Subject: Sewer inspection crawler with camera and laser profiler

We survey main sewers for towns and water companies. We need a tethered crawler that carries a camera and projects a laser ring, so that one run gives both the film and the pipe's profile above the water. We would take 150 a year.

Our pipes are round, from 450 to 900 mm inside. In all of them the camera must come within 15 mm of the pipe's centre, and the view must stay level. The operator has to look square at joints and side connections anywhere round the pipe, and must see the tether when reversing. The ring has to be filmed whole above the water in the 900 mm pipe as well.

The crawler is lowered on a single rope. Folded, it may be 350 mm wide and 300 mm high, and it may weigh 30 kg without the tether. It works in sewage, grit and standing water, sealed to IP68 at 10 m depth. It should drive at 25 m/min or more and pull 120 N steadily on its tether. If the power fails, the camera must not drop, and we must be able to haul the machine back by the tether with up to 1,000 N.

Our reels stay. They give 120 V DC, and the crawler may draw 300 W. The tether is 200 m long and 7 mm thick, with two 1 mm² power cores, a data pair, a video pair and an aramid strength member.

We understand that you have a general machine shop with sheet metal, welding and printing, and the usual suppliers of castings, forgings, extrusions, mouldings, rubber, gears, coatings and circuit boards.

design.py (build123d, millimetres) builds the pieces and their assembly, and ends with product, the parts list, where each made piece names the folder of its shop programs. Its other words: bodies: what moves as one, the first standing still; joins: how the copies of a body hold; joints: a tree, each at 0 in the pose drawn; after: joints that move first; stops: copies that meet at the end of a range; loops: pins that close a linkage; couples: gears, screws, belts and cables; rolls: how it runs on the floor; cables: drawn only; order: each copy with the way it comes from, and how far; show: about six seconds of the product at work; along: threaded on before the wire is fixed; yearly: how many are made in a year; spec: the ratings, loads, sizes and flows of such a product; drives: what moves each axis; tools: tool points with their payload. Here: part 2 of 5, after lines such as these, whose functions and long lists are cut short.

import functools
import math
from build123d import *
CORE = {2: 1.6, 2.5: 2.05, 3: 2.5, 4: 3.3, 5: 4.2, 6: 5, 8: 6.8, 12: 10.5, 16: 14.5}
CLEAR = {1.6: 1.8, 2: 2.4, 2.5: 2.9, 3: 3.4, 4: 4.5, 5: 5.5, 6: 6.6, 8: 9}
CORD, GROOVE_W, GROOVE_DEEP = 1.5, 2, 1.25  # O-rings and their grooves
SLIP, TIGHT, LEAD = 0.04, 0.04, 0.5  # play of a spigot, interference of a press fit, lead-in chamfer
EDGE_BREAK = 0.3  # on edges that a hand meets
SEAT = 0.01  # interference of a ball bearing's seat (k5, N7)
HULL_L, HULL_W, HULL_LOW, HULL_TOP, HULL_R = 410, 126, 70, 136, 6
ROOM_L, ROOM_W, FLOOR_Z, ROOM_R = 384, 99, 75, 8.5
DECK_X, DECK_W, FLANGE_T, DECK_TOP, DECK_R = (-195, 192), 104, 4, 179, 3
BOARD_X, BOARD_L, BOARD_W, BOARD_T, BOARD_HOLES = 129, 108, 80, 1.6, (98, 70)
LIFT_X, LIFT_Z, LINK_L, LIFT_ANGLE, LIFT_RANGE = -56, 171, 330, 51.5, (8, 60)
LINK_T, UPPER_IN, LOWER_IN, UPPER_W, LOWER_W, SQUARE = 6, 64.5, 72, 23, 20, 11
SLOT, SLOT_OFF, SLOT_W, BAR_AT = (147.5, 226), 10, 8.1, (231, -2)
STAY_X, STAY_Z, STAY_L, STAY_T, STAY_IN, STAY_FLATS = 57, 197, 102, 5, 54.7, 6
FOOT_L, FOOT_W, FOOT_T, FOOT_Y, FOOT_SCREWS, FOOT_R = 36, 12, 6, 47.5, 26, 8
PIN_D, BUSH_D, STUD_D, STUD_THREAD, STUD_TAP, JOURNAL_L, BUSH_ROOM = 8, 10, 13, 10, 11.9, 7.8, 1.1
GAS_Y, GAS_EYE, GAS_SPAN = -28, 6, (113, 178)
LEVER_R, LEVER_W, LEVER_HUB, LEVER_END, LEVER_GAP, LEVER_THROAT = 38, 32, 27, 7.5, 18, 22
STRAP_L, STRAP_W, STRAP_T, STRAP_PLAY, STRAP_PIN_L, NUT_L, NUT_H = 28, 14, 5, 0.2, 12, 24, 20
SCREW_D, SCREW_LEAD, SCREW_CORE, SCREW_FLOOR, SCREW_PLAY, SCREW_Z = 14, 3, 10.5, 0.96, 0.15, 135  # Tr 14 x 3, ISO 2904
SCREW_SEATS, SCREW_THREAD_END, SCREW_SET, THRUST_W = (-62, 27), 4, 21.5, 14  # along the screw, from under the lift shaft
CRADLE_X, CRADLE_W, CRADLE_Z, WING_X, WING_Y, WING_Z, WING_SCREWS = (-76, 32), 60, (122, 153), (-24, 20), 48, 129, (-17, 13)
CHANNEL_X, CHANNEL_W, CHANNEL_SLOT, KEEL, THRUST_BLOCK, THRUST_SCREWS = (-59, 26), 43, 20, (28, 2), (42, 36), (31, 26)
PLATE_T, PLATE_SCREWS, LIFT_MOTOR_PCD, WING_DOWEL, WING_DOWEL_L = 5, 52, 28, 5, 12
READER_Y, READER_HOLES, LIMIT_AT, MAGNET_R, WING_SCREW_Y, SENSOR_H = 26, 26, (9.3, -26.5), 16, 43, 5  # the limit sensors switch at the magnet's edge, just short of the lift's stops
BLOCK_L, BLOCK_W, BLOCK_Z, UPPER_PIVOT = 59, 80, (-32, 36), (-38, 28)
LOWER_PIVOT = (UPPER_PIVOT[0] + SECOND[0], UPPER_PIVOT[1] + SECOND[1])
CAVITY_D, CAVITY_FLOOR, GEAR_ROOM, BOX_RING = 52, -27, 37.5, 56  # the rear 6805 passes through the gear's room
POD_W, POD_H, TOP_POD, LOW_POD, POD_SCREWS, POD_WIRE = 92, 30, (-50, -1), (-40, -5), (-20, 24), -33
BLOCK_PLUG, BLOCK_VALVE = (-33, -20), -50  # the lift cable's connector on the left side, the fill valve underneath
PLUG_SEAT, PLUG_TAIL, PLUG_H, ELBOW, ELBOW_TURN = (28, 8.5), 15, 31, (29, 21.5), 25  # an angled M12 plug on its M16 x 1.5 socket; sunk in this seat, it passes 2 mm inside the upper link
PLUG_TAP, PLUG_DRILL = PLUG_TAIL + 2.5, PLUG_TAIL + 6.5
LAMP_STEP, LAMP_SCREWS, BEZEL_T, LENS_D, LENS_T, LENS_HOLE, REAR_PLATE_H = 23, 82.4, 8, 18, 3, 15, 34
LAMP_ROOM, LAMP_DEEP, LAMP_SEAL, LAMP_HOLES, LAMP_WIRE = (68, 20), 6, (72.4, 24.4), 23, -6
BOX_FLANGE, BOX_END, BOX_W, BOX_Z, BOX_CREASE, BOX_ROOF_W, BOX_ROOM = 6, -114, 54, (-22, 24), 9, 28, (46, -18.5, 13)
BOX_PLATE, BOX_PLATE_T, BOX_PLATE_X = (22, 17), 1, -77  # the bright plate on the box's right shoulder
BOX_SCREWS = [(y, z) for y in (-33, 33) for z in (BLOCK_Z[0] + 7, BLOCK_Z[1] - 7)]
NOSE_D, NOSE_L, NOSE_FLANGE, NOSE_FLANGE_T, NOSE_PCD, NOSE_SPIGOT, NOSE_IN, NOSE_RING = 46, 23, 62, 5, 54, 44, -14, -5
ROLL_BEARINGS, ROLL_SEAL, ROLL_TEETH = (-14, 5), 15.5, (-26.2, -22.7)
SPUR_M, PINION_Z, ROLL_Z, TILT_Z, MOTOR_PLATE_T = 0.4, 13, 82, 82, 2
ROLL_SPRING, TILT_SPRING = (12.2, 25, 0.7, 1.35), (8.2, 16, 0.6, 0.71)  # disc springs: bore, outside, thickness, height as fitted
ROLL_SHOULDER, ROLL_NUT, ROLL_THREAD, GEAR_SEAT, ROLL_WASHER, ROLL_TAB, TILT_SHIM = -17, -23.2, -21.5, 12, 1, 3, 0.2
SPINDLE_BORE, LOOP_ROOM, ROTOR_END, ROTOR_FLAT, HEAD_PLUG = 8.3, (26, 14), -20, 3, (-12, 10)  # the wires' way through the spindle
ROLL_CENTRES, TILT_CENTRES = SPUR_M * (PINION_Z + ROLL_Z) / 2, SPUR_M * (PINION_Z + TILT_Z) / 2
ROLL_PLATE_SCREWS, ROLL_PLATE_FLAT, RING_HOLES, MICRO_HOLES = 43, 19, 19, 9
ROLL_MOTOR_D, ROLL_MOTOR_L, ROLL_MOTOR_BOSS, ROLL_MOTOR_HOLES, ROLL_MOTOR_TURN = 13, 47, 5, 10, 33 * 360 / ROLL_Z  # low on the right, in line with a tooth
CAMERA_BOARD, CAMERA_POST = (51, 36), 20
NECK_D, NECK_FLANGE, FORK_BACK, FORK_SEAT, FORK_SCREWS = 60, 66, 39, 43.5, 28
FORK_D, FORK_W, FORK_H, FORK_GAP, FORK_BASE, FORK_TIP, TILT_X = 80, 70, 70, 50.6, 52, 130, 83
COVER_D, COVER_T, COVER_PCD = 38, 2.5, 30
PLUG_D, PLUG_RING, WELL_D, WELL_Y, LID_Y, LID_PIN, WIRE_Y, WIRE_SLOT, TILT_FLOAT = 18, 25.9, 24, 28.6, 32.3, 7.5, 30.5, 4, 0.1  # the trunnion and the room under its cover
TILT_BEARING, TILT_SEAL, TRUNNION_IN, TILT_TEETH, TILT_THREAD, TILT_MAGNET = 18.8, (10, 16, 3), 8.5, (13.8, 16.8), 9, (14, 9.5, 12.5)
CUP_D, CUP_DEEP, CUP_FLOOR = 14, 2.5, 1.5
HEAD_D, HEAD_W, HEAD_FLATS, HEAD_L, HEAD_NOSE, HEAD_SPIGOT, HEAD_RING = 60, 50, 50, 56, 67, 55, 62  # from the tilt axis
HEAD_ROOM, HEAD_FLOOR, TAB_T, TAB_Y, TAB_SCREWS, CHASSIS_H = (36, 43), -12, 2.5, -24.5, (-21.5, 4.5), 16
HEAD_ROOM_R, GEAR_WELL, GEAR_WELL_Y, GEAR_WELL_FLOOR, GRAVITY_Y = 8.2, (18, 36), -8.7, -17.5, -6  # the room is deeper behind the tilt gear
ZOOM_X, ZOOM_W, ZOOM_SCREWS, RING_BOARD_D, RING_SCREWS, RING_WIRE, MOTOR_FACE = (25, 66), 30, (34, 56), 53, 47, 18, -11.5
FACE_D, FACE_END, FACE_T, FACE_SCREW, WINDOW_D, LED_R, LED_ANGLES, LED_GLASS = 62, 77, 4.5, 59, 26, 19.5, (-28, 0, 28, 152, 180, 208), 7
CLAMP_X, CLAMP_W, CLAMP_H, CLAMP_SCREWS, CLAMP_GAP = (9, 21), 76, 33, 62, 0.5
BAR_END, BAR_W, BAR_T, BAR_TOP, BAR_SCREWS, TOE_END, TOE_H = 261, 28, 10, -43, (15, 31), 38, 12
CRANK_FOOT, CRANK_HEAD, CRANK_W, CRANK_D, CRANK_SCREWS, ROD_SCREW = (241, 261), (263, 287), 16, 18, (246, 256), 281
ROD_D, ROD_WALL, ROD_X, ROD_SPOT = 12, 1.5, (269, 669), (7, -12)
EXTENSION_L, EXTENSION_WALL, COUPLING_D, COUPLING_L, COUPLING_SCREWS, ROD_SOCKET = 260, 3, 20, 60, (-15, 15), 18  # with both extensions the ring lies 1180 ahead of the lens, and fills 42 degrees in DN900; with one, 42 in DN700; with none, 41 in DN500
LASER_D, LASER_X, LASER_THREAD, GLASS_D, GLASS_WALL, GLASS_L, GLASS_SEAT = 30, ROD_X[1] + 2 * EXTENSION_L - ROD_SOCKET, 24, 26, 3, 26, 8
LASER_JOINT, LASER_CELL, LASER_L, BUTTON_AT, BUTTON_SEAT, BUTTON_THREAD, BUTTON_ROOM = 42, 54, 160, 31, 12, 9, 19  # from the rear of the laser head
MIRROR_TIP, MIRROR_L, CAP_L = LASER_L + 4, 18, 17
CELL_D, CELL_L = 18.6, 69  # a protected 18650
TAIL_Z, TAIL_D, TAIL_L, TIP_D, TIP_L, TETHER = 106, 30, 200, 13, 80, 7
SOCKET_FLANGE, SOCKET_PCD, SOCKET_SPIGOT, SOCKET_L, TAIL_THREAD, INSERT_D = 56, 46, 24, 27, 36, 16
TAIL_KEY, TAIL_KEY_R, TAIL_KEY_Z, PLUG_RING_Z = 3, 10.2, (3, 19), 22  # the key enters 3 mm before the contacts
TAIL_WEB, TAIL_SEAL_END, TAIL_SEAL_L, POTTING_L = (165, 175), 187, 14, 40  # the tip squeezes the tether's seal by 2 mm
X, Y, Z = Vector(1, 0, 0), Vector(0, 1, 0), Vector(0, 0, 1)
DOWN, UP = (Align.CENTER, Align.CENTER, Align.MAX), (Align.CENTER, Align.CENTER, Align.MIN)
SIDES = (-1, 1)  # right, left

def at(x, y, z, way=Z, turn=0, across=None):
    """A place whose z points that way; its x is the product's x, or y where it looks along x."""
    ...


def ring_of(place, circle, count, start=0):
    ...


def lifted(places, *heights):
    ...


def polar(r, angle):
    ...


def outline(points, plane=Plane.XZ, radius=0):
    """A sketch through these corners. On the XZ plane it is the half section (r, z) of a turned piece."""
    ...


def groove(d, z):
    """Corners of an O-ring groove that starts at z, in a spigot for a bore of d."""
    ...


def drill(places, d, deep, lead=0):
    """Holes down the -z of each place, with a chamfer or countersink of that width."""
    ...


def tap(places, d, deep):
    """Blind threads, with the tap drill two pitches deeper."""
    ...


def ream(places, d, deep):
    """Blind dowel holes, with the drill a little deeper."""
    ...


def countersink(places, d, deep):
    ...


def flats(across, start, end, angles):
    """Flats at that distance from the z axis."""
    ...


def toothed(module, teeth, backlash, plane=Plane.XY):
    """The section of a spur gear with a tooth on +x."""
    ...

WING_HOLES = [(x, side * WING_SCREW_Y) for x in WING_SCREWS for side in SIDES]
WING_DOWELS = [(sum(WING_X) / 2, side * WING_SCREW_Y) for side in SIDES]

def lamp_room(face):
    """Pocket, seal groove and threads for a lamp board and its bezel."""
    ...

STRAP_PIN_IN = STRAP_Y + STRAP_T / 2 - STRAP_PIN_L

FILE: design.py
def trapezoidal(floor, mouth, wide, start, end):
    """A right-handed 30 degree groove between two radii, which passes through +x at z = 0; wide is the width of its floor."""
    spread = abs(mouth - floor) * math.tan(math.radians(15))
    cut = outline([(floor, -wide / 2), (mouth, -wide / 2 - spread), (mouth, wide / 2 + spread), (floor, wide / 2)])
    turn = sweep(cut, Edge.make_helix(SCREW_LEAD, SCREW_LEAD, floor), is_frenet=True, mode=Mode.PRIVATE)
    for k in range(math.floor(start / SCREW_LEAD - 0.5), math.ceil(end / SCREW_LEAD + 0.5)):
        add(Pos(0, 0, k * SCREW_LEAD) * turn, mode=Mode.SUBTRACT)


SCREW_NECK, SCREW_TAIL = SCREW_CORE / 2 - 0.05, SCREW_SEATS[0] - THRUST_W
LIFT_SCREW = [(0, SCREW_TAIL - 8), (5, SCREW_TAIL - 8, 0.7), (5, SCREW_TAIL - 1.5), (4.3, SCREW_TAIL - 1.5), (4.3, SCREW_TAIL + 0.6), (4.85, SCREW_TAIL + 0.6), (5 + SEAT / 2, SCREW_TAIL + 1.4),
              (5 + SEAT / 2, SCREW_SEATS[0]), (SCREW_D / 2, SCREW_SEATS[0], 0.8), (SCREW_D / 2, SCREW_THREAD_END), (SCREW_NECK, SCREW_THREAD_END), (SCREW_NECK, SCREW_THREAD_END + 8),
              (8.5, SCREW_THREAD_END + 8), (8.5, SCREW_SEATS[1]), (7.5 + SEAT / 2, SCREW_SEATS[1]), (7.5 + SEAT / 2, SCREW_SEATS[1] + 4.8, LEAD),
              (4.01, SCREW_SEATS[1] + 4.8, LEAD), (4.01, SCREW_SEATS[1] - 11.5), (0, SCREW_SEATS[1] - 11.5)]
NUT_BORE, NUT_ROOT, NUT_MOUTH = (SCREW_D - SCREW_LEAD) / 2, SCREW_D / 2 + 0.25, SCREW_D / 2 + 0.5  # radii


def make_lift_screw():
    """Its lead angle of 4.4 degrees locks itself. 30 N m at the links are 880 N along it, and 2 MPa on the nut's flanks."""
    with BuildPart() as screw:
        revolve(outline(LIFT_SCREW), Axis.Z)
        trapezoidal(SCREW_CORE / 2, SCREW_D / 2 + 0.3, SCREW_FLOOR, SCREW_SEATS[0], SCREW_THREAD_END)
        drill([at(0, 8.5, SCREW_SET, Y)], 4, 6)  # M4 set screw
    return screw.part


def nut_blank():
    with BuildPart(mode=Mode.PRIVATE) as blank:
        Box(LEVER_W, NUT_H, NUT_L)
        drill([at(0, 0, s * NUT_L / 2, s * Z) for s in SIDES], 2 * NUT_BORE, NUT_L, NUT_MOUTH - NUT_BORE)  # countersunk past the root, so that the thread ends blunt
        drill([at(s * LEVER_W / 2, 0, 0, s * X) for s in SIDES], PIN_D, LEVER_W / 2 - STRAP_PIN_IN)
    return blank.part


def make_lift_nut():
    """z runs along the screw; its sole slides on the cradle's floor, which keeps it from turning."""
    with BuildPart() as nut:
        add(nut_blank())
        trapezoidal(NUT_ROOT, NUT_BORE - 0.3, SCREW_FLOOR + SCREW_PLAY, -NUT_L / 2, NUT_L / 2)
    return nut.part


READER_SCREWS = [(a * READER_HOLES / 2, READER_Y) for a in SIDES]
LIMIT_SCREWS = [(a * LIMIT_AT[0], LIMIT_AT[1]) for a in SIDES]
THRUST_HOLES = [Pos(a * THRUST_SCREWS[0] / 2, b * THRUST_SCREWS[1] / 2, 0) for a in SIDES for b in SIDES]
THRUST_FACE = at(CRADLE_X[0], 0, SCREW_Z, -X)


def make_lift_cradle():
    """Hangs under the deck's cheeks, on two dowels that take the screw's thrust; x = 0 lies under the lift shaft."""
    low, top = CRADLE_Z
    rear, front = SCREW_SEATS[0], CRADLE_X[1]
    with BuildPart() as cradle:
        for ends, wide, z0, z1 in (((CRADLE_X[0], CHANNEL_X[0]), THRUST_BLOCK[0], low, top), (WING_X, 2 * WING_Y, WING_Z, HULL_TOP)):
            with BuildSketch(Plane.XY.offset(z0)) as plan:
                with Locations(((rear + front) / 2, 0)):
                    Rectangle(front - rear, CRADLE_W)
                with Locations((sum(ends) / 2, 0)):
                    Rectangle(ends[1] - ends[0], wide)
                fillet(plan.vertices().filter_by(lambda v: ends[0] - 1 < v.X < ends[1] + 1 and v.X > rear - 1 and abs(abs(v.Y) - min(wide, CRADLE_W) / 2) < 0.1), 5.5)
            extrude(amount=z1 - z0)
        with Locations((CRADLE_X[0], 0, SCREW_Z)):
            Box(CHANNEL_X[0] - CRADLE_X[0], *THRUST_BLOCK, align=(Align.MIN, Align.CENTER, Align.CENTER))
        with Locations(((CHANNEL_X[1] + front) / 2, 0, low)):
            Box(front - CHANNEL_X[1], *KEEL, align=DOWN)
        for wide, z in ((CHANNEL_W, SCREW_Z - NUT_H / 2 - 0.1), (CHANNEL_SLOT, low)):
            with BuildSketch(Plane.XY.offset(z)):
                with Locations((sum(CHANNEL_X) / 2, 0)):
                    RectangleRounded(CHANNEL_X[1] - CHANNEL_X[0], wide, 3.2)
            extrude(amount=top - z, mode=Mode.SUBTRACT)
        drill([THRUST_FACE], 30, THRUST_W, LEAD)  # 3200
        drill([THRUST_FACE], 24, front - CRADLE_X[0])  # 6802, which floats
        tap([THRUST_FACE * p for p in THRUST_HOLES], 4, 8.2)
        tap(ring_of(at(front, 0, SCREW_Z, X), PLATE_SCREWS, 2), 4, 8.2)
        drill([Pos(x, y, HULL_TOP) for x, y in WING_HOLES], CLEAR[4], HULL_TOP - WING_Z)
        drill([Pos(x, y, HULL_TOP) for x, y in WING_DOWELS], WING_DOWEL + 0.02, HULL_TOP - WING_Z)
        tap([Pos(x, y, top) for x, y in READER_SCREWS + LIMIT_SCREWS], 2.5, 6)
    return cradle.part


def make_thrust_cap():
    """Clamps the outer ring of the screw's thrust bearing."""
    with BuildPart() as cap:
        with BuildSketch():
            RectangleRounded(*THRUST_BLOCK, 3)
        extrude(amount=PLATE_T)
        drill([Pos(0, 0, PLATE_T)], 24, PLATE_T)
        drill([Pos(0, 0, PLATE_T) * p for p in THRUST_HOLES], CLEAR[4], PLATE_T)
    return cap.part


def make_lift_motor_plate():
    with BuildPart() as plate:
        with BuildSketch() as shape:
            Circle(18.5)
            SlotOverall(PLATE_SCREWS + 8, 12)
            fillet(shape.vertices().filter_by(lambda v: 10 < abs(v.X) < 20 and abs(v.Y) > 1), 4.5)
        extrude(amount=PLATE_T)
        drill([Pos(0, 0, PLATE_T)], 20, PLATE_T, LEAD)
        drill(ring_of(Pos(0, 0, PLATE_T), PLATE_SCREWS, 2), CLEAR[4], PLATE_T)
        countersink(ring_of(at(0, 0, 0, -Z), LIFT_MOTOR_PCD, 4, 45), 3, PLATE_T)
    return plate.part


def make_upper_link():
    """Drawn along x from the lift shaft; -y is its front edge."""
    half, wide = UPPER_W / 2, SLOT_OFF + 11
    edge = [(-half, half), (-half, -half), (SLOT[0] - 32, -half), (SLOT[0] - 10, -wide), (LINK_L - 55, -wide), (LINK_L - 12, -half), (LINK_L + half, -half), (LINK_L + half, half - 2), (60, half - 2), (30, half)]
    with BuildPart() as link:
        extrude(outline(edge, Plane.XY, 9), amount=LINK_T / 2, both=True)
        with BuildSketch():
            with Locations((sum(SLOT) / 2, -SLOT_OFF)):
                SlotCenterToCenter(SLOT[1] - SLOT[0], SLOT_W)
        extrude(amount=LINK_T, both=True, mode=Mode.SUBTRACT)
        chamfer(link.edges().filter_by(Plane.XY), EDGE_BREAK)
        Box(SQUARE, SQUARE, LINK_T, mode=Mode.SUBTRACT)
        drill([Pos(LINK_L, 0, LINK_T / 2)], BUSH_D, LINK_T)
        drill([Pos(BAR_AT[0], -BAR_AT[1], LINK_T / 2)], CLEAR[5], LINK_T)
    return link.part


def make_lower_link():
    half, end = LOWER_W / 2, 8.5
    edge = [(-end, end), (-end, -end), (8, -end), (8, -half - 8), (30, -half - 8), (48, -half), (LINK_L - 60, -half), (LINK_L + end, -end), (LINK_L + end, end), (LINK_L - 60, half), (60, half)]
    with BuildPart() as link:
        extrude(outline(edge, Plane.XY, 4.5), amount=LINK_T / 2, both=True)
        chamfer(link.edges().filter_by(Plane.XY), EDGE_BREAK)
        drill([Pos(x, 0, LINK_T / 2) for x in (0, LINK_L)], BUSH_D, LINK_T)
    return link.part


def stud_section(length):
    """M8 end, body and the journal of a flanged bush; z = 0 seats on the deck or the carrier."""
    return [(0, -STUD_THREAD), (4, -STUD_THREAD, 0.8), (4, -2), (3.1, -2), (3.1, 0), (STUD_D / 2, 0), (STUD_D / 2, length, 0.3), (PIN_D / 2 - 0.02, length), (PIN_D / 2 - 0.02, length + JOURNAL_L, 0.4), (0, length + JOURNAL_L)]


DECK_STUD, UPPER_STUD, LOWER_STUD = LOWER_IN - BUSH_ROOM - DECK_W / 2, UPPER_IN - BUSH_ROOM - BLOCK_W / 2, LOWER_IN - BUSH_ROOM - BLOCK_W / 2


def stud(length):
    with BuildPart() as pivot:
        revolve(outline(stud_section(length)), Axis.Z)
        flats(5.5, length - 8, length - 2, (0, 180))  # for an 11 mm spanner
        tap([Pos(0, 0, length + JOURNAL_L)], 4, 8.5)
    return pivot.part


def make_deck_stud():
    return stud(DECK_STUD)


def make_upper_stud():
    return stud(UPPER_STUD)


def make_lower_stud():
    return stud(LOWER_STUD)


def make_stay_foot():
    """z = 0 is its sole; the pivot runs along y."""
    high = STAY_Z - DECK_TOP
    with BuildPart() as foot:
        with BuildSketch(Plane.XZ):
            Rectangle(FOOT_L, FOOT_T, align=(Align.CENTER, Align.MIN))
            Rectangle(2 * FOOT_R, high, align=(Align.CENTER, Align.MIN))
            with Locations((0, high)):
                Circle(FOOT_R)
        extrude(amount=FOOT_W / 2, both=True)
        drill([at(0, FOOT_W / 2, high, Y)], BUSH_D, FOOT_W, LEAD)
        drill([Pos(a * FOOT_SCREWS / 2, 0, FOOT_T) for a in SIDES], CLEAR[4], FOOT_T)
    return foot.part


def make_stay():
    """Braces the links sideways and stops them at the top."""
    edge = [(-9, -9), (8, -9), (48, 12), (STAY_L - 12, -9), (STAY_L + 8, -9), (STAY_L + 5, 37), (STAY_L - 12, 37), (STAY_L - 13, 11), (48, 31), (-9, 5)]
    with BuildPart() as stay:
        extrude(outline(edge, Plane.XY, 6), amount=STAY_T / 2, both=True)
        with BuildSketch():
            Circle(PIN_D / 2 + 0.1)
            Rectangle(2 * PIN_D, STAY_FLATS + 0.2, mode=Mode.INTERSECT)
        extrude(amount=STAY_T, both=True, mode=Mode.SUBTRACT)
        drill([Pos(STAY_L, 0, STAY_T / 2)], PIN_D, STAY_T)
        drill([Pos(STAY_L - 3.5, 28, STAY_T / 2)], 7, STAY_T)
    return stay.part


STAY_PIN_SECTION = [(0, STAY_IN), ((PIN_D + TIGHT) / 2, STAY_IN, LEAD), ((PIN_D + TIGHT) / 2, STAY_IN + STAY_T), (6, STAY_IN + STAY_T), (6, UPPER_IN - 0.3), (PIN_D / 2 - 0.1, UPPER_IN - 0.3), (PIN_D / 2 - 0.1, UPPER_IN + LINK_T, LEAD), (0, UPPER_IN + LINK_T)]


def make_stay_pin():
    with BuildPart() as pin:
        revolve(outline(STAY_PIN_SECTION), Axis.Z)
    return pin.part


CLIPS = (-GAS_Y - GAS_EYE / 2 - 1.2, -GAS_Y + GAS_EYE / 2 + 0.25)  # where the E-clips' grooves start, DIN 6799 size 7
STAY_END = STAY_IN + STAY_T - 0.2


def rod_section(end):
    r = PIN_D / 2 - 0.02
    return [(0, -end), (r, -end, 0.3), *[p for z in CLIPS for p in ((r, z), (3.5, z), (3.5, z + 0.95), (r, z + 0.95))], (r, end, 0.3), (0, end)]


def make_stay_shaft():
    with BuildPart() as shaft:
        revolve(outline(rod_section(STAY_END)), Axis.Z)
        for start, end in ((-STAY_END, -STAY_IN), (STAY_IN, STAY_END)):
            flats(STAY_FLATS / 2, start, end, (90, 270))
        tap([at(0, 0, s * STAY_END, s * Z) for s in SIDES], 4, 8.5)
    return shaft.part


def make_cross_bar():
    with BuildPart() as bar:
        revolve(outline(rod_section(UPPER_IN)), Axis.Z)
        tap([at(0, 0, s * UPPER_IN, s * Z) for s in SIDES], 5, 11.5)
    return bar.part


# ================================================================ Camera carrier and lamps

POD_HOLES = [(POD_SCREWS[0], s * POD_SCREWS[1]) for s in SIDES]
PLUG_FACE, VALVE_FACE = at(BLOCK_PLUG[0], BLOCK_W / 2 - PLUG_SEAT[1], BLOCK_PLUG[1], Y), at(BLOCK_VALVE, 0, BLOCK_Z[0], -Z)
CAVITY_FACE, ROLL_MOTOR = at(CAVITY_FLOOR, 0, 0, -X), Rot(0, 0, ROLL_MOTOR_TURN) * Pos(ROLL_CENTRES, 0, 0)


def make_carrier():
    low, top = BLOCK_Z
    front, back = at(0, 0, 0, X), at(-BLOCK_L, 0, 0, -X)
    with BuildPart() as block:
        with BuildSketch(Plane.YZ):
            with Locations((0, (low + top) / 2)):
                RectangleRounded(BLOCK_W, top - low, 2)
        extrude(amount=-BLOCK_L)
        drill([front], NOSE_SPIGOT, 1.5 - NOSE_IN, LEAD)
        drill([front], GEAR_ROOM, BLOCK_L)
        tap(ring_of(front, NOSE_PCD, 4, 45), 3, 8)
        drill([back], CAVITY_D, BLOCK_L + CAVITY_FLOOR)
        drill([CAVITY_FACE * ROLL_MOTOR], 11, 5)  # room for the pinion
        tap(ring_of(CAVITY_FACE, ROLL_PLATE_SCREWS, 2), 2.5, 5.5)
        with BuildSketch(Plane(back)):
            Circle((BOX_RING + CORD + GROOVE_W) / 2)
            Circle((BOX_RING + CORD - GROOVE_W) / 2, mode=Mode.SUBTRACT)
        extrude(amount=-GROOVE_DEEP, mode=Mode.SUBTRACT)
        tap([at(-BLOCK_L, y, z, -X) for y, z in BOX_SCREWS], 4, 9.2)
        tap([at(x, s * BLOCK_W / 2, z, s * Y) for x, z in (UPPER_PIVOT, LOWER_PIVOT) for s in SIDES], 8, STUD_TAP)
        for z, way in ((top, Z), (low, -Z)):
            tap([at(x, y, z, way) for x, y in POD_HOLES], 4, 7.2)
            drill([at(POD_WIRE, 0, z, way)], 6.5, 14)
            drill([at(POD_WIRE, 0, z, way)], 11, GROOVE_DEEP)  # O-ring round the lamp's wires
        drill(lifted([PLUG_FACE], PLUG_SEAT[1]), *PLUG_SEAT)
        drill([PLUG_FACE], 16, PLUG_TAP)  # M16 x 1.5 for the lift cable's socket
        drill([PLUG_FACE], CORE[16], PLUG_DRILL)
        drill([VALVE_FACE], 8, 9)  # M8 for the camera's own fill valve
    return block.part


def pod(ends, faces):
    """z = 0 lies on the carrier, x as on the carrier."""
    with BuildPart() as body:
        with BuildSketch(Plane.YZ.offset(ends[0])):
            with Locations((0, POD_H / 2)):
                SlotOverall(POD_W, POD_H)
        extrude(amount=ends[1] - ends[0])
        for face in faces:
            lamp_room(face)
        drill([faces[0] * Pos(0, LAMP_WIRE, 0)], 7, ends[1] - (ends[0] if len(faces) == 2 else POD_WIRE - 3))
        drill([at(POD_WIRE, 0, 0, -Z)], 6.5, POD_H / 2 + LAMP_WIRE)
        drill([Pos(x, y, POD_H) for x, y in POD_HOLES], CLEAR[4], POD_H)
        drill([Pos(x, y, POD_H) for x, y in POD_HOLES], 8, 6)
    return body.part


TOP_FACES, LOW_FACES = [at(TOP_POD[1], 0, POD_H / 2, X), at(TOP_POD[0], 0, POD_H / 2, -X, 180)], [at(LOW_POD[1], 0, POD_H / 2, X)]
LAMP_SPOTS = [Pos(k * LAMP_STEP, 0, BEZEL_T) for k in (-1, 0, 1)]


def make_upper_pod():
    return pod(TOP_POD, TOP_FACES)


def make_lower_pod():
    return pod(LOW_POD, LOW_FACES)


def bezel_holes():
    drill(LAMP_SPOTS, LENS_HOLE, BEZEL_T)
    drill(LAMP_SPOTS, LENS_D + 0.1, LENS_T + 0.5)
    drill(ring_of(Pos(0, 0, BEZEL_T), LAMP_SCREWS, 2), CLEAR[3], BEZEL_T)
    drill(ring_of(Pos(0, 0, BEZEL_T), LAMP_SCREWS, 2), 6, 4)


def make_lamp_bezel():
    with BuildPart() as bezel:
        with BuildSketch():
            SlotOverall(POD_W, POD_H)
        extrude(amount=BEZEL_T)
        chamfer(bezel.edges().group_by(Axis.Z)[-1], 1)
        bezel_holes()
    return bezel.part


def make_rear_plate():
    """The rear lamp's bezel."""
    with BuildPart() as bezel:
        with BuildSketch():
            RectangleRounded(DECK_W, REAR_PLATE_H, 4)
        extrude(amount=BEZEL_T)
        chamfer(bezel.edges().group_by(Axis.Z)[-1], 1.5)
        bezel_holes()
    return bezel.part


def make_lamp_board():
    with BuildPart() as board:
        with BuildSketch():
            SlotOverall(LAMP_ROOM[0] - 1, LAMP_ROOM[1] - 1)
            with PolarLocations(LAMP_HOLES / 2, 2):
                Circle(1.35, mode=Mode.SUBTRACT)
        extrude(amount=BOARD_T)
    return board.part


def make_rear_box():
    """Shuts the carrier's room, and covers the roll motor and the camera board's plugs."""
    low, top = BOX_Z
    half = [(BOX_W / 2, low, 2), (BOX_W / 2, BOX_CREASE), (BOX_ROOF_W / 2, top)]
    with BuildPart() as box:
        with BuildSketch(Plane.YZ.offset(-BLOCK_L)):
            with Locations((0, sum(BLOCK_Z) / 2)):
                RectangleRounded(BLOCK_W, BLOCK_Z[1] - BLOCK_Z[0], 2)
        extrude(amount=-BOX_FLANGE)
        extrude(outline(half + [(-p[0], *p[1:]) for p in half[::-1]], Plane.YZ.offset(BOX_END)), amount=-BOX_END - BLOCK_L - BOX_FLANGE, dir=X)
        chamfer(box.edges().group_by(Axis.X)[0], 1)
        with BuildSketch(Plane.YZ.offset(-BLOCK_L)):
            with Locations((0, sum(BOX_ROOM[1:]) / 2)):
                RectangleRounded(BOX_ROOM[0], BOX_ROOM[2] - BOX_ROOM[1], ROOM_R)
        extrude(amount=BOX_END + BLOCK_L + 8, mode=Mode.SUBTRACT)
        drill([at(-BLOCK_L - BOX_FLANGE, y, z, -X) for y, z in BOX_SCREWS], CLEAR[4], BOX_FLANGE)
    return box.part


def make_box_plate():
    with BuildPart() as plate:
        with BuildSketch():
            RectangleRounded(*BOX_PLATE, 1.5)
        extrude(amount=BOX_PLATE_T)
    return plate.part


# ================================================================ Roll axis: z runs forward along it

ROLL_SEAT, TILT_SEAT = 37 - SEAT, 12 - SEAT
ROLL_HOUSING = [(ROLL_SEAT / 2, NOSE_IN, 0.4), ((NOSE_SPIGOT - SLIP) / 2, NOSE_IN, LEAD), *groove(NOSE_SPIGOT, NOSE_RING), ((NOSE_SPIGOT - SLIP) / 2, 0), (NOSE_FLANGE / 2, 0), (NOSE_FLANGE / 2, NOSE_FLANGE_T, LEAD),
                (NOSE_D / 2, NOSE_FLANGE_T), (NOSE_D / 2, NOSE_L, LEAD), (19, NOSE_L, LEAD), (19, ROLL_SEAL), (ROLL_SEAT / 2, ROLL_SEAL), (ROLL_SEAT / 2, ROLL_BEARINGS[1]), (16.5, ROLL_BEARINGS[1]), (16.5, ROLL_BEARINGS[0] + 7), (ROLL_SEAT / 2, ROLL_BEARINGS[0] + 7)]
SPINDLE = [(SPINDLE_BORE / 2, ROLL_TEETH[0], 0.3), (GEAR_SEAT / 2, ROLL_TEETH[0], LEAD), (GEAR_SEAT / 2, ROLL_SHOULDER),
           (12.5 + SEAT / 2, ROLL_SHOULDER, LEAD), (12.5 + SEAT / 2, NOSE_IN - 1.3), (11.95, NOSE_IN - 1.3), (11.95, NOSE_IN), (12.5 + SEAT / 2, NOSE_IN), (12.5 + SEAT / 2, ROLL_BEARINGS[1] + 7),
           (14, ROLL_BEARINGS[1] + 7, LEAD), (14, NOSE_L + 0.5), (NECK_D / 2, NOSE_L + 0.5, 1), (NECK_D / 2, FORK_BACK), ((NECK_FLANGE - SLIP) / 2, FORK_BACK), *groove(NECK_FLANGE, FORK_BACK + 1.1), ((NECK_FLANGE - SLIP) / 2, FORK_SEAT, LEAD),
           (LOOP_ROOM[0] / 2, FORK_SEAT, LEAD), (LOOP_ROOM[0] / 2, FORK_SEAT - LOOP_ROOM[1]), (SPINDLE_BORE / 2, FORK_SEAT - LOOP_ROOM[1], 1)]
ROLL_GEAR_FACE = ROLL_SHOULDER - 2 * ROLL_SPRING[3]  # a nut sets two disc springs to 350 N: the gear slips at 0.9 N m, which is 0.16 at a gearbox that bears 0.45
ROLL_GEAR = [(11, ROLL_TEETH[0], 0.3), (SPUR_M * (ROLL_Z + 2) / 2, ROLL_TEETH[0]), (SPUR_M * (ROLL_Z + 2) / 2, ROLL_TEETH[1]), (14, ROLL_TEETH[1]), (14, ROLL_GEAR_FACE, 0.3), ((GEAR_SEAT + SLIP) / 2, ROLL_GEAR_FACE),
             ((GEAR_SEAT + SLIP) / 2, ROLL_NUT + ROLL_WASHER), (11, ROLL_NUT + ROLL_WASHER)]
TAB_SLOT_END = ROLL_NUT + ROLL_WASHER + 0.5
FORK_HOLES = [(a * FORK_SCREWS / 2, b * FORK_SCREWS / 2) for a in SIDES for b in SIDES]


def make_roll_housing():
    with BuildPart() as housing:
        revolve(outline(ROLL_HOUSING), Axis.Z)  # two 6805 bearings and a seal 28 x 38 x 7
        drill(ring_of(Pos(0, 0, NOSE_FLANGE_T), NOSE_PCD, 4, 45), CLEAR[3], NOSE_FLANGE_T)
    return housing.part


def make_roll_spindle():
    """The room in its neck holds a loop of the head's leads, so that their plug comes out at the rear with the roll plate."""
    with BuildPart() as spindle:
        revolve(outline(SPINDLE), Axis.Z)
        with Locations((0, 0, ROLL_TEETH[0])):
            Box(GEAR_SEAT, ROLL_TAB + 0.2, TAB_SLOT_END - ROLL_TEETH[0], align=(Align.MIN, Align.CENTER, Align.MIN), mode=Mode.SUBTRACT)  # for the washer's tab
        tap([Pos(x, y, FORK_SEAT) for x, y in FORK_HOLES], 3, 8.5)
        drill([Pos(x, y, FORK_SEAT) for x, y in FORK_HOLES], 7.2, GROOVE_DEEP)  # an O-ring round each screw
    return spindle.part


def spur_gear(section, teeth, span):
    with BuildPart() as gear:
        revolve(outline(section), Axis.Z)
        with BuildSketch(Plane.XY.offset(span[0])):
            Circle(SPUR_M * teeth)
            add(toothed(SPUR_M, teeth, 0.05), mode=Mode.SUBTRACT)
        extrude(amount=span[1] - span[0], mode=Mode.SUBTRACT)
    return gear.part


def make_roll_gear():
    return spur_gear(ROLL_GEAR, ROLL_Z, ROLL_TEETH)


def make_roll_washer():
    """Keeps the slipping gear's drag off the nut. Its tab reaches through the spindle's wall, and drives the slip ring's loose rotor by its flat"""
    with BuildPart() as washer:
        with BuildSketch():
            Circle(10)
            Circle(GEAR_SEAT / 2 + 0.1, mode=Mode.SUBTRACT)
            with Locations((ROTOR_FLAT + 0.15, 0)):
                Rectangle(4, ROLL_TAB, align=(Align.MIN, Align.CENTER))
        extrude(amount=ROLL_WASHER)
    return washer.part


ROLL_MOTOR_SCREWS = ring_of(ROLL_MOTOR * Rot(180, 0, 0), ROLL_MOTOR_HOLES, 2, 90)


def make_roll_plate():
    """Carries the roll motor and the slip ring; z = 0 lies on the cavity's floor"""
    with BuildPart() as plate:
        Cylinder(CAVITY_D / 2 - 0.1, MOTOR_PLATE_T, align=UP)
        flats(ROLL_PLATE_FLAT, 0, MOTOR_PLATE_T, [45])  # passes the lift cable's socket
        top = Pos(0, 0, MOTOR_PLATE_T)
        drill([top], 9, MOTOR_PLATE_T)
        drill([top * ROLL_MOTOR], ROLL_MOTOR_BOSS + 0.1, MOTOR_PLATE_T)
        countersink(ROLL_MOTOR_SCREWS, 1.6, MOTOR_PLATE_T)
        drill(ring_of(top, ROLL_PLATE_SCREWS, 2), CLEAR[2.5], MOTOR_PLATE_T)
        drill(ring_of(top, RING_HOLES, 2, 90), 2, MOTOR_PLATE_T)  # M2
    return plate.part


def make_camera_board():
    """Stands behind the slip ring, whose leads come through its middle; the other leads pass its flats"""
    x, y = polar(ROLL_CENTRES, ROLL_MOTOR_TURN)
    room = ROLL_MOTOR_D / 2 + 0.7
    with BuildPart() as board:
        with BuildSketch():
            Circle(CAMERA_BOARD[0] / 2)
            Rectangle(CAMERA_BOARD[0] + 1, CAMERA_BOARD[1], mode=Mode.INTERSECT)
            with Locations((round(x + room, 1), round(y - room, 1))):
                RectangleRounded(30, 30, 6, align=(Align.MAX, Align.MIN), mode=Mode.SUBTRACT)  # clears the roll motor
            Circle(3, mode=Mode.SUBTRACT)
            with PolarLocations(ROLL_PLATE_SCREWS / 2, 2):
                Circle(1.35, mode=Mode.SUBTRACT)
        extrude(amount=BOARD_T)
    return board.part


# ================================================================ Camera

FORK_BLANK = [(0, FORK_SEAT), (NECK_FLANGE / 2, FORK_SEAT), (NECK_FLANGE / 2, FORK_BACK, LEAD), (FORK_D / 2, FORK_BACK, 1), (FORK_D / 2, FORK_TIP), (0, FORK_TIP)]
COVER_FACES = [at(TILT_X, s * FORK_W / 2, 0, s * Y) for s in SIDES]


def make_fork():
    """Along x, as on the carrier."""
    arm = [(FORK_BACK - 20, FORK_H / 2), (TILT_X - 10, FORK_H / 2), (FORK_TIP, 10)]
    cheek = [(FORK_BACK - 1, FORK_W / 2), (TILT_X + COVER_D / 2 + 2, FORK_W / 2), (FORK_TIP + 1, FORK_W / 2 - 4.5)]
    with BuildPart() as fork:
        revolve(outline([(z, r, *c) for r, z, *c in FORK_BLANK]), Axis.X)
        extrude(outline(arm + [(x, -z) for x, z in arm[::-1]], Plane.XZ, 11), amount=FORK_D, both=True, mode=Mode.INTERSECT)
        extrude(outline(cheek + [(x, -y) for x, y in cheek[::-1]], Plane.XY), amount=FORK_D, both=True, mode=Mode.INTERSECT)
        with BuildSketch():
            with Locations((FORK_BASE + FORK_TIP / 2, 0)):
                Rectangle(FORK_TIP, FORK_GAP)
        extrude(amount=FORK_D, both=True, mode=Mode.SUBTRACT)
        drill(COVER_FACES, WELL_D, FORK_W / 2 - WELL_Y, LEAD)
        drill(lifted(COVER_FACES, WELL_Y - FORK_W / 2), PLUG_D, WELL_Y - FORK_GAP / 2, 0.4)
        drill([p for face in COVER_FACES for p in ring_of(face, COVER_PCD, 3)], 2.5, (FORK_W - FORK_GAP) / 2)  # M2.5
        countersink([at(FORK_BASE, y, z, X) for y, z in FORK_HOLES], 3, FORK_BASE - FORK_SEAT)
        with BuildSketch(Plane.YZ.offset(FORK_SEAT)):
            with Locations((WIRE_Y / 2 - 1.2, 0)):
                SlotCenterToCenter(WIRE_Y + 1.6, 5)
        extrude(amount=4, mode=Mode.SUBTRACT)  # the wires' way from the spindle to the left arm
        drill([at(FORK_SEAT, WIRE_Y, 0, -X)], 3.5, TILT_X - FORK_SEAT - PLUG_D / 2 - 1.5)  # opens into the room under the left cover
    return fork.part


TRUNNION = [(CORE[5] / 2, TRUNNION_IN), (3.98, TRUNNION_IN, 0.3), (3.98, TILT_BEARING), (4 + SEAT / 4, TILT_BEARING + 0.3), (4 + SEAT / 4, TILT_BEARING + 2.5), (4.5, TILT_BEARING + 2.5), (4.5, TILT_BEARING + 2.7),
            (TILT_SEAL[0] / 2, TILT_BEARING + 3.3), (TILT_SEAL[0] / 2, FORK_GAP / 2), ((PLUG_D - SLIP) / 2, FORK_GAP / 2), *groove(PLUG_D, PLUG_RING), ((PLUG_D - SLIP) / 2, WELL_Y),
            ((WELL_D - SLIP) / 2, WELL_Y, 0.3), ((WELL_D - SLIP) / 2, LID_Y - TILT_FLOAT), (CORE[5] / 2, LID_Y - TILT_FLOAT)]
COVER = [(0, LID_Y), ((WELL_D - SLIP) / 2, LID_Y), *groove(WELL_D, LID_Y + 0.5), ((WELL_D - SLIP) / 2, FORK_W / 2), (COVER_D / 2, FORK_W / 2), (COVER_D / 2, FORK_W / 2 + COVER_T, 0.8), (0, FORK_W / 2 + COVER_T)]
TILT_GEAR_FACE = TRUNNION_IN + CUP_DEEP + TILT_SHIM + 2 * TILT_SPRING[3]  # the disc springs' shim is picked so that the gear slips at 0.65 N m, which is 0.11 at a gearbox that bears 0.25

TILT_GEAR = [(4, TILT_GEAR_FACE), (7.5, TILT_GEAR_FACE, 0.3), (7.5, TILT_TEETH[0]), (SPUR_M * (TILT_Z + 2) / 2, TILT_TEETH[0]), (SPUR_M * (TILT_Z + 2) / 2, TILT_TEETH[1]), (4.6, TILT_TEETH[1]), (4.6, TILT_BEARING), (4, TILT_BEARING)]
TILT_CUP = [(CLEAR[5] / 2, TRUNNION_IN - CUP_FLOOR), (CUP_D / 2, TRUNNION_IN - CUP_FLOOR, 0.3), (CUP_D / 2, TRUNNION_IN + CUP_DEEP), (4.05, TRUNNION_IN + CUP_DEEP, 0.2), (4.05, TRUNNION_IN), (CLEAR[5] / 2, TRUNNION_IN)]


def make_trunnion():
    """The hollow pin on which the head tilts; z runs outward. The wires lie in the open slot of its flange while it goes in, and are then led down its bore"""
    with BuildPart() as trunnion:
        revolve(outline(TRUNNION), Axis.Z)
        drill([at(0, 0, TRUNNION_IN, -Z)], 5, TILT_THREAD)  # M5: the right one takes the gear's screw
        with Locations((0, 0, WELL_Y + 0.3)):
            Box(WELL_D, WIRE_SLOT + SLIP, LID_Y, align=UP, mode=Mode.SUBTRACT)
        with BuildSketch(Plane.XY.offset(WELL_Y)):
            with Locations((-PLUG_D / 2 - 3.2, 0)):
                RectangleRounded(6, WIRE_SLOT + SLIP, 1.6)
        extrude(amount=1, mode=Mode.SUBTRACT)
    return trunnion.part


def make_trunnion_cover():
    """The round side cover: it shuts the wires' room and holds the trunnion in; its pin keeps that from turning."""
    with BuildPart() as cover:
        revolve(outline(COVER), Axis.Z)
        ream([at(LID_PIN, 0, LID_Y, -Z)], WIRE_SLOT, 3)
        countersink(ring_of(Pos(0, 0, FORK_W / 2 + COVER_T), COVER_PCD, 3), 2.5, COVER_T)
    return cover.part


def make_tilt_gear():
    return spur_gear(TILT_GEAR, TILT_Z, TILT_TEETH)


def make_tilt_cup():
    """Slides over the trunnion's end and seats on it, so that the free springs and their shim all lie on the pin before it presses them"""
    with BuildPart() as cup:
        revolve(outline(TILT_CUP), Axis.Z)
    return cup.part


HEAD_BLANK = [(0, -HEAD_D / 2), (HEAD_D / 2, -HEAD_D / 2), (HEAD_D / 2, HEAD_L), ((HEAD_SPIGOT - SLIP) / 2, HEAD_L), *groove(HEAD_SPIGOT, HEAD_RING), ((HEAD_SPIGOT - SLIP) / 2, HEAD_NOSE, LEAD), (0, HEAD_NOSE)]
TAB_HOLES = [(TAB_SCREWS[0], s * TAB_SCREWS[1]) for s in SIDES]


def make_camera_head():
    """Along x, from the tilt axis."""
    nose = at(HEAD_NOSE, 0, 0, X)
    with BuildPart() as head:
        revolve(outline([(z, r, *c) for r, z, *c in HEAD_BLANK]), Axis.X)
        with BuildSketch(Plane.XZ):
            Circle(HEAD_D / 2 + 0.1)
            Rectangle(2 * HEAD_NOSE, HEAD_D + 0.2, align=(Align.MIN, Align.CENTER))
        extrude(amount=HEAD_D, both=True, mode=Mode.INTERSECT)
        with Locations(*[(HEAD_FLATS - HEAD_D, s * (HEAD_W / 2 + 10), 0) for s in SIDES]):
            Box(2 * HEAD_D, 20, HEAD_D, mode=Mode.SUBTRACT)
        with BuildSketch(Plane(nose)):
            RectangleRounded(*HEAD_ROOM, HEAD_ROOM_R)
        extrude(amount=HEAD_FLOOR - HEAD_NOSE, mode=Mode.SUBTRACT)
        with BuildSketch(Plane.YZ.offset(HEAD_FLOOR)):
            with Locations((GEAR_WELL_Y, 0)):
                RectangleRounded(*GEAR_WELL, HEAD_ROOM_R)
        extrude(amount=GEAR_WELL_FLOOR - HEAD_FLOOR, mode=Mode.SUBTRACT)
        with BuildSketch(Plane(nose)):
            with Locations((TAB_Y + 5.9, 0)):
                RectangleRounded(12, CHASSIS_H + 0.1, 2.1)
        extrude(amount=-TAB_T, mode=Mode.SUBTRACT)
        tap([at(HEAD_NOSE - TAB_T, y, z, X) for y, z in TAB_HOLES], 2, 4.2)
        tap(ring_of(nose, RING_SCREWS, 2, 90), 2, 5.2)
        cheeks = [at(0, s * HEAD_W / 2, 0, s * Y) for s in SIDES]
        drill(cheeks[:1], TILT_SEAT, HEAD_W)  # one bore without shoulders for both MR128, so that nothing clamps them along the axis
        drill(cheeks, TILT_SEAL[1], TILT_SEAL[2], 0.4)  # the seals, whose lips run on the trunnions
        tap([at(FACE_SCREW, s * HEAD_SPIGOT / 2, 0, s * Y) for s in SIDES], 2, 5.4)
    return head.part


def make_camera_chassis():
    """Carries the zoom module and the tilt motor, and slides in from the front"""
    inner, outer, face = -ZOOM_W / 2, -HEAD_ROOM[0] / 2 + 0.2, MOTOR_FACE - MOTOR_PLATE_T
    start, step = TILT_CENTRES - 7, TILT_CENTRES + 3.5
    plan = [(start, MOTOR_FACE), (start, face), (step, face), (step, outer), (HEAD_NOSE - TAB_T, outer), (HEAD_NOSE - TAB_T, TAB_Y), (HEAD_NOSE, TAB_Y), (HEAD_NOSE, inner), (step + 2, inner), (step + 2, MOTOR_FACE)]
    with BuildPart() as chassis:
        extrude(outline(plan, Plane.XY), amount=CHASSIS_H / 2, both=True)
        fillet(chassis.edges().filter_by(Axis.X).group_by(Axis.Y)[0], 2.2)
        drill([at(TILT_CENTRES, MOTOR_FACE, 0, Y)], 4.1, MOTOR_PLATE_T)
        countersink(ring_of(at(TILT_CENTRES, face, 0, -Y), MICRO_HOLES, 2, 90), 1.6, MOTOR_PLATE_T)
        countersink([at(x, outer, 0, -Y) for x in ZOOM_SCREWS], 2, inner - outer)
        countersink([at(HEAD_NOSE, y, z, X) for y, z in TAB_HOLES], 2, TAB_T)
    return chassis.part


def make_ring_board():
    with BuildPart() as board:
        with BuildSketch():
            Circle(RING_BOARD_D / 2)
            Circle(11, mode=Mode.SUBTRACT)
            with PolarLocations(RING_SCREWS / 2, 2, 90):
                Circle(1.1, mode=Mode.SUBTRACT)
        extrude(amount=BOARD_T)
    return board.part


CAMERA_BEZEL = [(HEAD_SPIGOT / 2, HEAD_L, LEAD), (FACE_D / 2, HEAD_L, LEAD), (FACE_D / 2, FACE_END, 2), (WINDOW_D / 2 + 0.05, FACE_END, 0.3), (WINDOW_D / 2 + 0.05, FACE_END - 3.3),
                (WINDOW_D / 2 - 2, FACE_END - 3.3), (WINDOW_D / 2 - 2, FACE_END - FACE_T), (HEAD_SPIGOT / 2, FACE_END - FACE_T)]
LED_SPOTS = [Pos(*polar(LED_R, a), FACE_END) for a in LED_ANGLES]
FACE_SCREWS = [at(s * (FACE_D / 2), 0, FACE_SCREW, s * X) for s in SIDES]


def make_camera_bezel():
    with BuildPart() as bezel:
        revolve(outline(CAMERA_BEZEL), Axis.Z)
        drill(LED_SPOTS, LED_GLASS - 1.5, FACE_T)
        drill(LED_SPOTS, LED_GLASS + 0.1, 2.3)
        countersink(FACE_SCREWS, 2, 4)
    return bezel.part


# ================================================================ Profiler

CLAMP_MIDDLE = sum(CLAMP_X) / 2


def make_clamp_saddle():
    half = [(CLAMP_W / 2, -CLAMP_GAP), (CLAMP_W / 2, -24), (BAR_W / 2 + 2, BAR_TOP)]
    with BuildPart() as saddle:
        extrude(outline(half + [(-y, z) for y, z in half[::-1]], Plane.YZ.offset(CLAMP_X[0])), amount=CLAMP_X[1] - CLAMP_X[0], dir=X)
        with Locations((CLAMP_X[1], 0, BAR_TOP)):
            Box(TOE_END - CLAMP_X[1], BAR_W + 4, TOE_H, align=(Align.MIN, Align.CENTER, Align.MIN))  # a toe under the camera's neck spreads the bar's moment
        drill([at(CLAMP_X[1], 0, 0, X)], NOSE_D, CLAMP_X[1] - CLAMP_X[0])
        tap([Pos(CLAMP_MIDDLE, s * CLAMP_SCREWS / 2, -CLAMP_GAP) for s in SIDES], 4, 11)
        tap([at(BAR_SCREWS[0], 0, BAR_TOP, -Z)], 6, 13.5)
        drill([at(BAR_SCREWS[1], 0, BAR_TOP, -Z)], 6, TOE_H)  # M6
    return saddle.part


def make_clamp_cap():
    half = [(CLAMP_W / 2, CLAMP_GAP), (CLAMP_W / 2, CLAMP_H, 4)]
    with BuildPart() as cap:
        extrude(outline(half + [(-p[0], *p[1:]) for p in half[::-1]], Plane.YZ.offset(CLAMP_X[0])), amount=CLAMP_X[1] - CLAMP_X[0], dir=X)
        drill([at(CLAMP_X[1], 0, 0, X)], NOSE_D, CLAMP_X[1] - CLAMP_X[0])
        drill([Pos(CLAMP_MIDDLE, s * CLAMP_SCREWS / 2, CLAMP_H) for s in SIDES], CLEAR[4], CLAMP_H)
    return cap.part


BAR_HOLES = [at(x, 0, BAR_TOP - BAR_T, -Z) for x in BAR_SCREWS]


def make_profiler_bar():
    with BuildPart() as bar:
        plan = [(CLAMP_X[0] - 1, BAR_W / 2), (CRANK_FOOT[0] - 30, BAR_W / 2), (BAR_END + 2, CRANK_W / 2)]
        extrude(outline(plan + [(x, -y) for x, y in plan[::-1]], Plane.XY.offset(BAR_TOP), 2), amount=BAR_T, dir=-Z)
        drill(BAR_HOLES, CLEAR[6], BAR_T)
        countersink([at(x, 0, BAR_TOP - BAR_T, -Z) for x in CRANK_SCREWS], 4, BAR_T)
    return bar.part


def make_profiler_crank():
    """Its head is a round sleeve for the rod."""
    side = [(CRANK_FOOT[0], BAR_TOP), (CRANK_FOOT[1], BAR_TOP), (CRANK_HEAD[1], -CRANK_D / 2), (CRANK_HEAD[1], 0), (CRANK_HEAD[0], 0), (CRANK_HEAD[0], -CRANK_D / 2), (CRANK_FOOT[0], BAR_TOP + 6)]
    with BuildPart() as crank:
        extrude(outline(side), amount=CRANK_W / 2, both=True)
        fillet(crank.edges().filter_by(Axis.Y).sort_by_distance((CRANK_HEAD[0], 0, -CRANK_D / 2))[0], 5.5)
        with Locations(at(CRANK_HEAD[0], 0, 0, X)):
            Cylinder(CRANK_D / 2, CRANK_HEAD[1] - CRANK_HEAD[0], align=UP)
        drill([at(CRANK_HEAD[1], 0, 0, X)], ROD_D + 0.1, CRANK_HEAD[1] - ROD_X[0], LEAD)
        drill([Pos(ROD_SCREW, 0, 0)], 4, -BAR_TOP)  # M4 set screw, from below
        drill([Pos(ROD_SCREW, 0, ROD_SPOT[1])], ROD_SPOT[0], ROD_SPOT[1] - BAR_TOP)
        tap([at(x, 0, BAR_TOP, -Z) for x in CRANK_SCREWS], 4, 7.2)
    return crank.part


def rod_tube(length, wall):
    with BuildPart() as rod:
        with BuildSketch():
            Circle(ROD_D / 2)
            Circle(ROD_D / 2 - wall, mode=Mode.SUBTRACT)
        extrude(amount=length)
    return rod.part


def make_profiler_rod():
    return rod_tube(ROD_X[1] - ROD_X[0], ROD_WALL)


def make_rod_extension():
    return rod_tube(EXTENSION_L, EXTENSION_WALL)


ROD_COUPLING = [(r / 2, s * COUPLING_L / 2, LEAD) for r, s in ((ROD_D + 0.1, -1), (COUPLING_D, -1), (COUPLING_D, 1), (ROD_D + 0.1, 1))]
COUPLING_HOLES = [at(0, COUPLING_D / 2, z, Y) for z in COUPLING_SCREWS]


def make_rod_coupling():
    """The rod and an extension, or both extensions, butt in its middle"""
    with BuildPart() as coupling:
        revolve(outline(ROD_COUPLING), Axis.Z)
        drill(COUPLING_HOLES, 4, COUPLING_D / 2)  # M4 set screws
    return coupling.part


LASER_BASE = [(ROD_D / 2 + 0.05, 0, LEAD), (11, 0, LEAD), (11, 14), (LASER_D / 2, 20), (LASER_D / 2, LASER_JOINT), ((26 - SLIP) / 2, LASER_JOINT), *groove(26, LASER_JOINT + 1), ((26 - SLIP) / 2, LASER_JOINT + 4, 0.3), (11.2, LASER_JOINT + 4),
              (11.2, LASER_JOINT + 6), (LASER_THREAD / 2, LASER_JOINT + 6), (LASER_THREAD / 2, LASER_CELL, 0.7), (8.05, LASER_CELL), (8.05, LASER_CELL - 6), (0, LASER_CELL - 6), (0, ROD_SOCKET), (ROD_D / 2 + 0.05, ROD_SOCKET)]
DIODE = LASER_CELL + 1 + CELL_L
LASER_HOUSING = [(13, LASER_JOINT, 0.4), (LASER_D / 2, LASER_JOINT), (LASER_D / 2, LASER_L, LEAD), (GLASS_D / 2 + 0.05, LASER_L, 0.3), (GLASS_D / 2 + 0.05, LASER_L - GLASS_SEAT), (3, LASER_L - GLASS_SEAT), (3, DIODE + 24), (6.05, DIODE + 24), (6.05, DIODE),
                 (9.5, DIODE), (9.5, LASER_CELL + 5), (11.5, LASER_CELL + 5), (11.5, LASER_CELL + 2), (LASER_THREAD / 2, LASER_CELL + 2), (LASER_THREAD / 2, LASER_JOINT + 4.5), (13, LASER_JOINT + 4.5)]
CAP_AT = LASER_L + GLASS_L - 2 * GLASS_SEAT
MIRROR_SEAT = MIRROR_TIP + MIRROR_L - CAP_AT
LASER_CAP = [(GLASS_D / 2 + 0.05, 0, 0.3), (LASER_D / 2, 0, LEAD), (LASER_D / 2, CAP_L, 6), (0, CAP_L), (0, MIRROR_SEAT), (4.05, MIRROR_SEAT), (4.05, GLASS_SEAT), (GLASS_D / 2 + 0.05, GLASS_SEAT)]
BUTTON = at(0, BUTTON_SEAT, BUTTON_AT, Y)


def make_laser_base():
    with BuildPart() as base:
        revolve(outline(LASER_BASE), Axis.Z)
        drill([at(0, 11, 8, Y)], 4, 7)  # M4 set screw
        with Locations(BUTTON):
            Box(LASER_D, 17, 5, align=UP, mode=Mode.SUBTRACT)
        drill([BUTTON], 12, BUTTON_THREAD)  # M12 x 1 for the switch
        drill([BUTTON], 11, BUTTON_ROOM)
        drill([Pos(0, 0, LASER_CELL)], 4, LASER_CELL - BUTTON_AT)  # its lead to the cell's contact
    return base.part


def make_laser_housing():
    with BuildPart() as housing:
        revolve(outline(LASER_HOUSING), Axis.Z)
    return housing.part


def make_laser_cap():
    """Bonded on the thick glass tube, so that nothing stands in the ring of light."""
    with BuildPart() as cap:
        revolve(outline(LASER_CAP), Axis.Z)
    return cap.part


# ================================================================ Tail: z runs rearward from the hull

TAIL_SOCKET = [(INSERT_D / 2, -12), ((SOCKET_SPIGOT - SLIP) / 2, -12, LEAD), *groove(SOCKET_SPIGOT, -6), ((SOCKET_SPIGOT - SLIP) / 2, 0), (SOCKET_FLANGE / 2, 0), (SOCKET_FLANGE / 2, 5, LEAD), (16.9, 5), (16.9, 12),
               (TAIL_THREAD / 2, 12), (TAIL_THREAD / 2, SOCKET_L, 1), (12, SOCKET_L, LEAD), (12, 10), (INSERT_D / 2, 10)]
TAIL_BARREL = [(INSERT_D / 2, 11), ((24 - SLIP) / 2, 11, LEAD), *groove(24, PLUG_RING_Z), ((24 - SLIP) / 2, SOCKET_L), (17, SOCKET_L), (17, SOCKET_L + 4), (TAIL_D / 2, SOCKET_L + 4), (TAIL_D / 2, 145), (TAIL_D / 2 - 2, TAIL_L - 4), (10, TAIL_L),
               (8, TAIL_L), (8, TAIL_L - 15), (7.25, TAIL_L - 15), (7.25, TAIL_WEB[1]), (4, TAIL_WEB[1]), (4, TAIL_WEB[0]), (7.25, TAIL_WEB[0]), (7.25, 31), (INSERT_D / 2, 31)]
TAIL_NUT = [(TAIL_THREAD / 2, 14), (21.5, 14, 1), (21.5, SOCKET_L + 9, 1.5), (TAIL_D / 2 + 0.2, SOCKET_L + 9), (TAIL_D / 2 + 0.2, SOCKET_L + 4), (18.3, SOCKET_L + 4), (18.3, SOCKET_L - 1), (TAIL_THREAD / 2, SOCKET_L - 1)]
TIP_STEP = TAIL_L + 35
TAIL_TIP = [(TETHER / 2 + 0.25, TIP_STEP), (TETHER / 2 + 0.75, TIP_STEP), (TETHER / 2 + 0.75, TAIL_L - 12), (8, TAIL_L - 12, 1), (8, TAIL_L - 3), (6.9, TAIL_L - 3), (6.9, TAIL_L), (10, TAIL_L), (10, TAIL_L + 2),
            (TIP_D / 2 + 0.5, TAIL_L + 7), (TIP_D / 2 - 0.5, TAIL_L + TIP_L, 1), (TETHER / 2 + 0.25, TAIL_L + TIP_L, 0.6)]


def make_tail_socket():
    with BuildPart() as socket:
        revolve(outline(TAIL_SOCKET), Axis.Z)
        drill(ring_of(Pos(0, 0, 5), SOCKET_PCD, 4, 45), CLEAR[4], 5)
        ream([Pos(TAIL_KEY_R, 0, 10)], TAIL_KEY, 10 - TAIL_KEY_Z[0])
    return socket.part


def make_tail_barrel():
    """The tether's aramid is fanned out and potted ahead of the web, which takes its pull; behind the web the tip squeezes a seal onto its sheath."""
    with BuildPart() as barrel:
        revolve(outline(TAIL_BARREL), Axis.Z)
        with BuildSketch(Plane.XY.offset(TAIL_KEY_Z[1] + 1)):
            with Locations((TAIL_KEY_R, 0)):
                RectangleRounded(8, TAIL_KEY + 0.1, 1.3)
        extrude(amount=-SOCKET_L, mode=Mode.SUBTRACT)  # for the socket's key, and for the insert's rib
    return barrel.part


def make_tail_nut():
    with BuildPart() as nut:
        revolve(outline(TAIL_NUT), Axis.Z)  # knurled
    return nut.part


def make_tail_tip():
    with BuildPart() as tip:
        revolve(outline(TAIL_TIP), Axis.Z)
    return tip.part
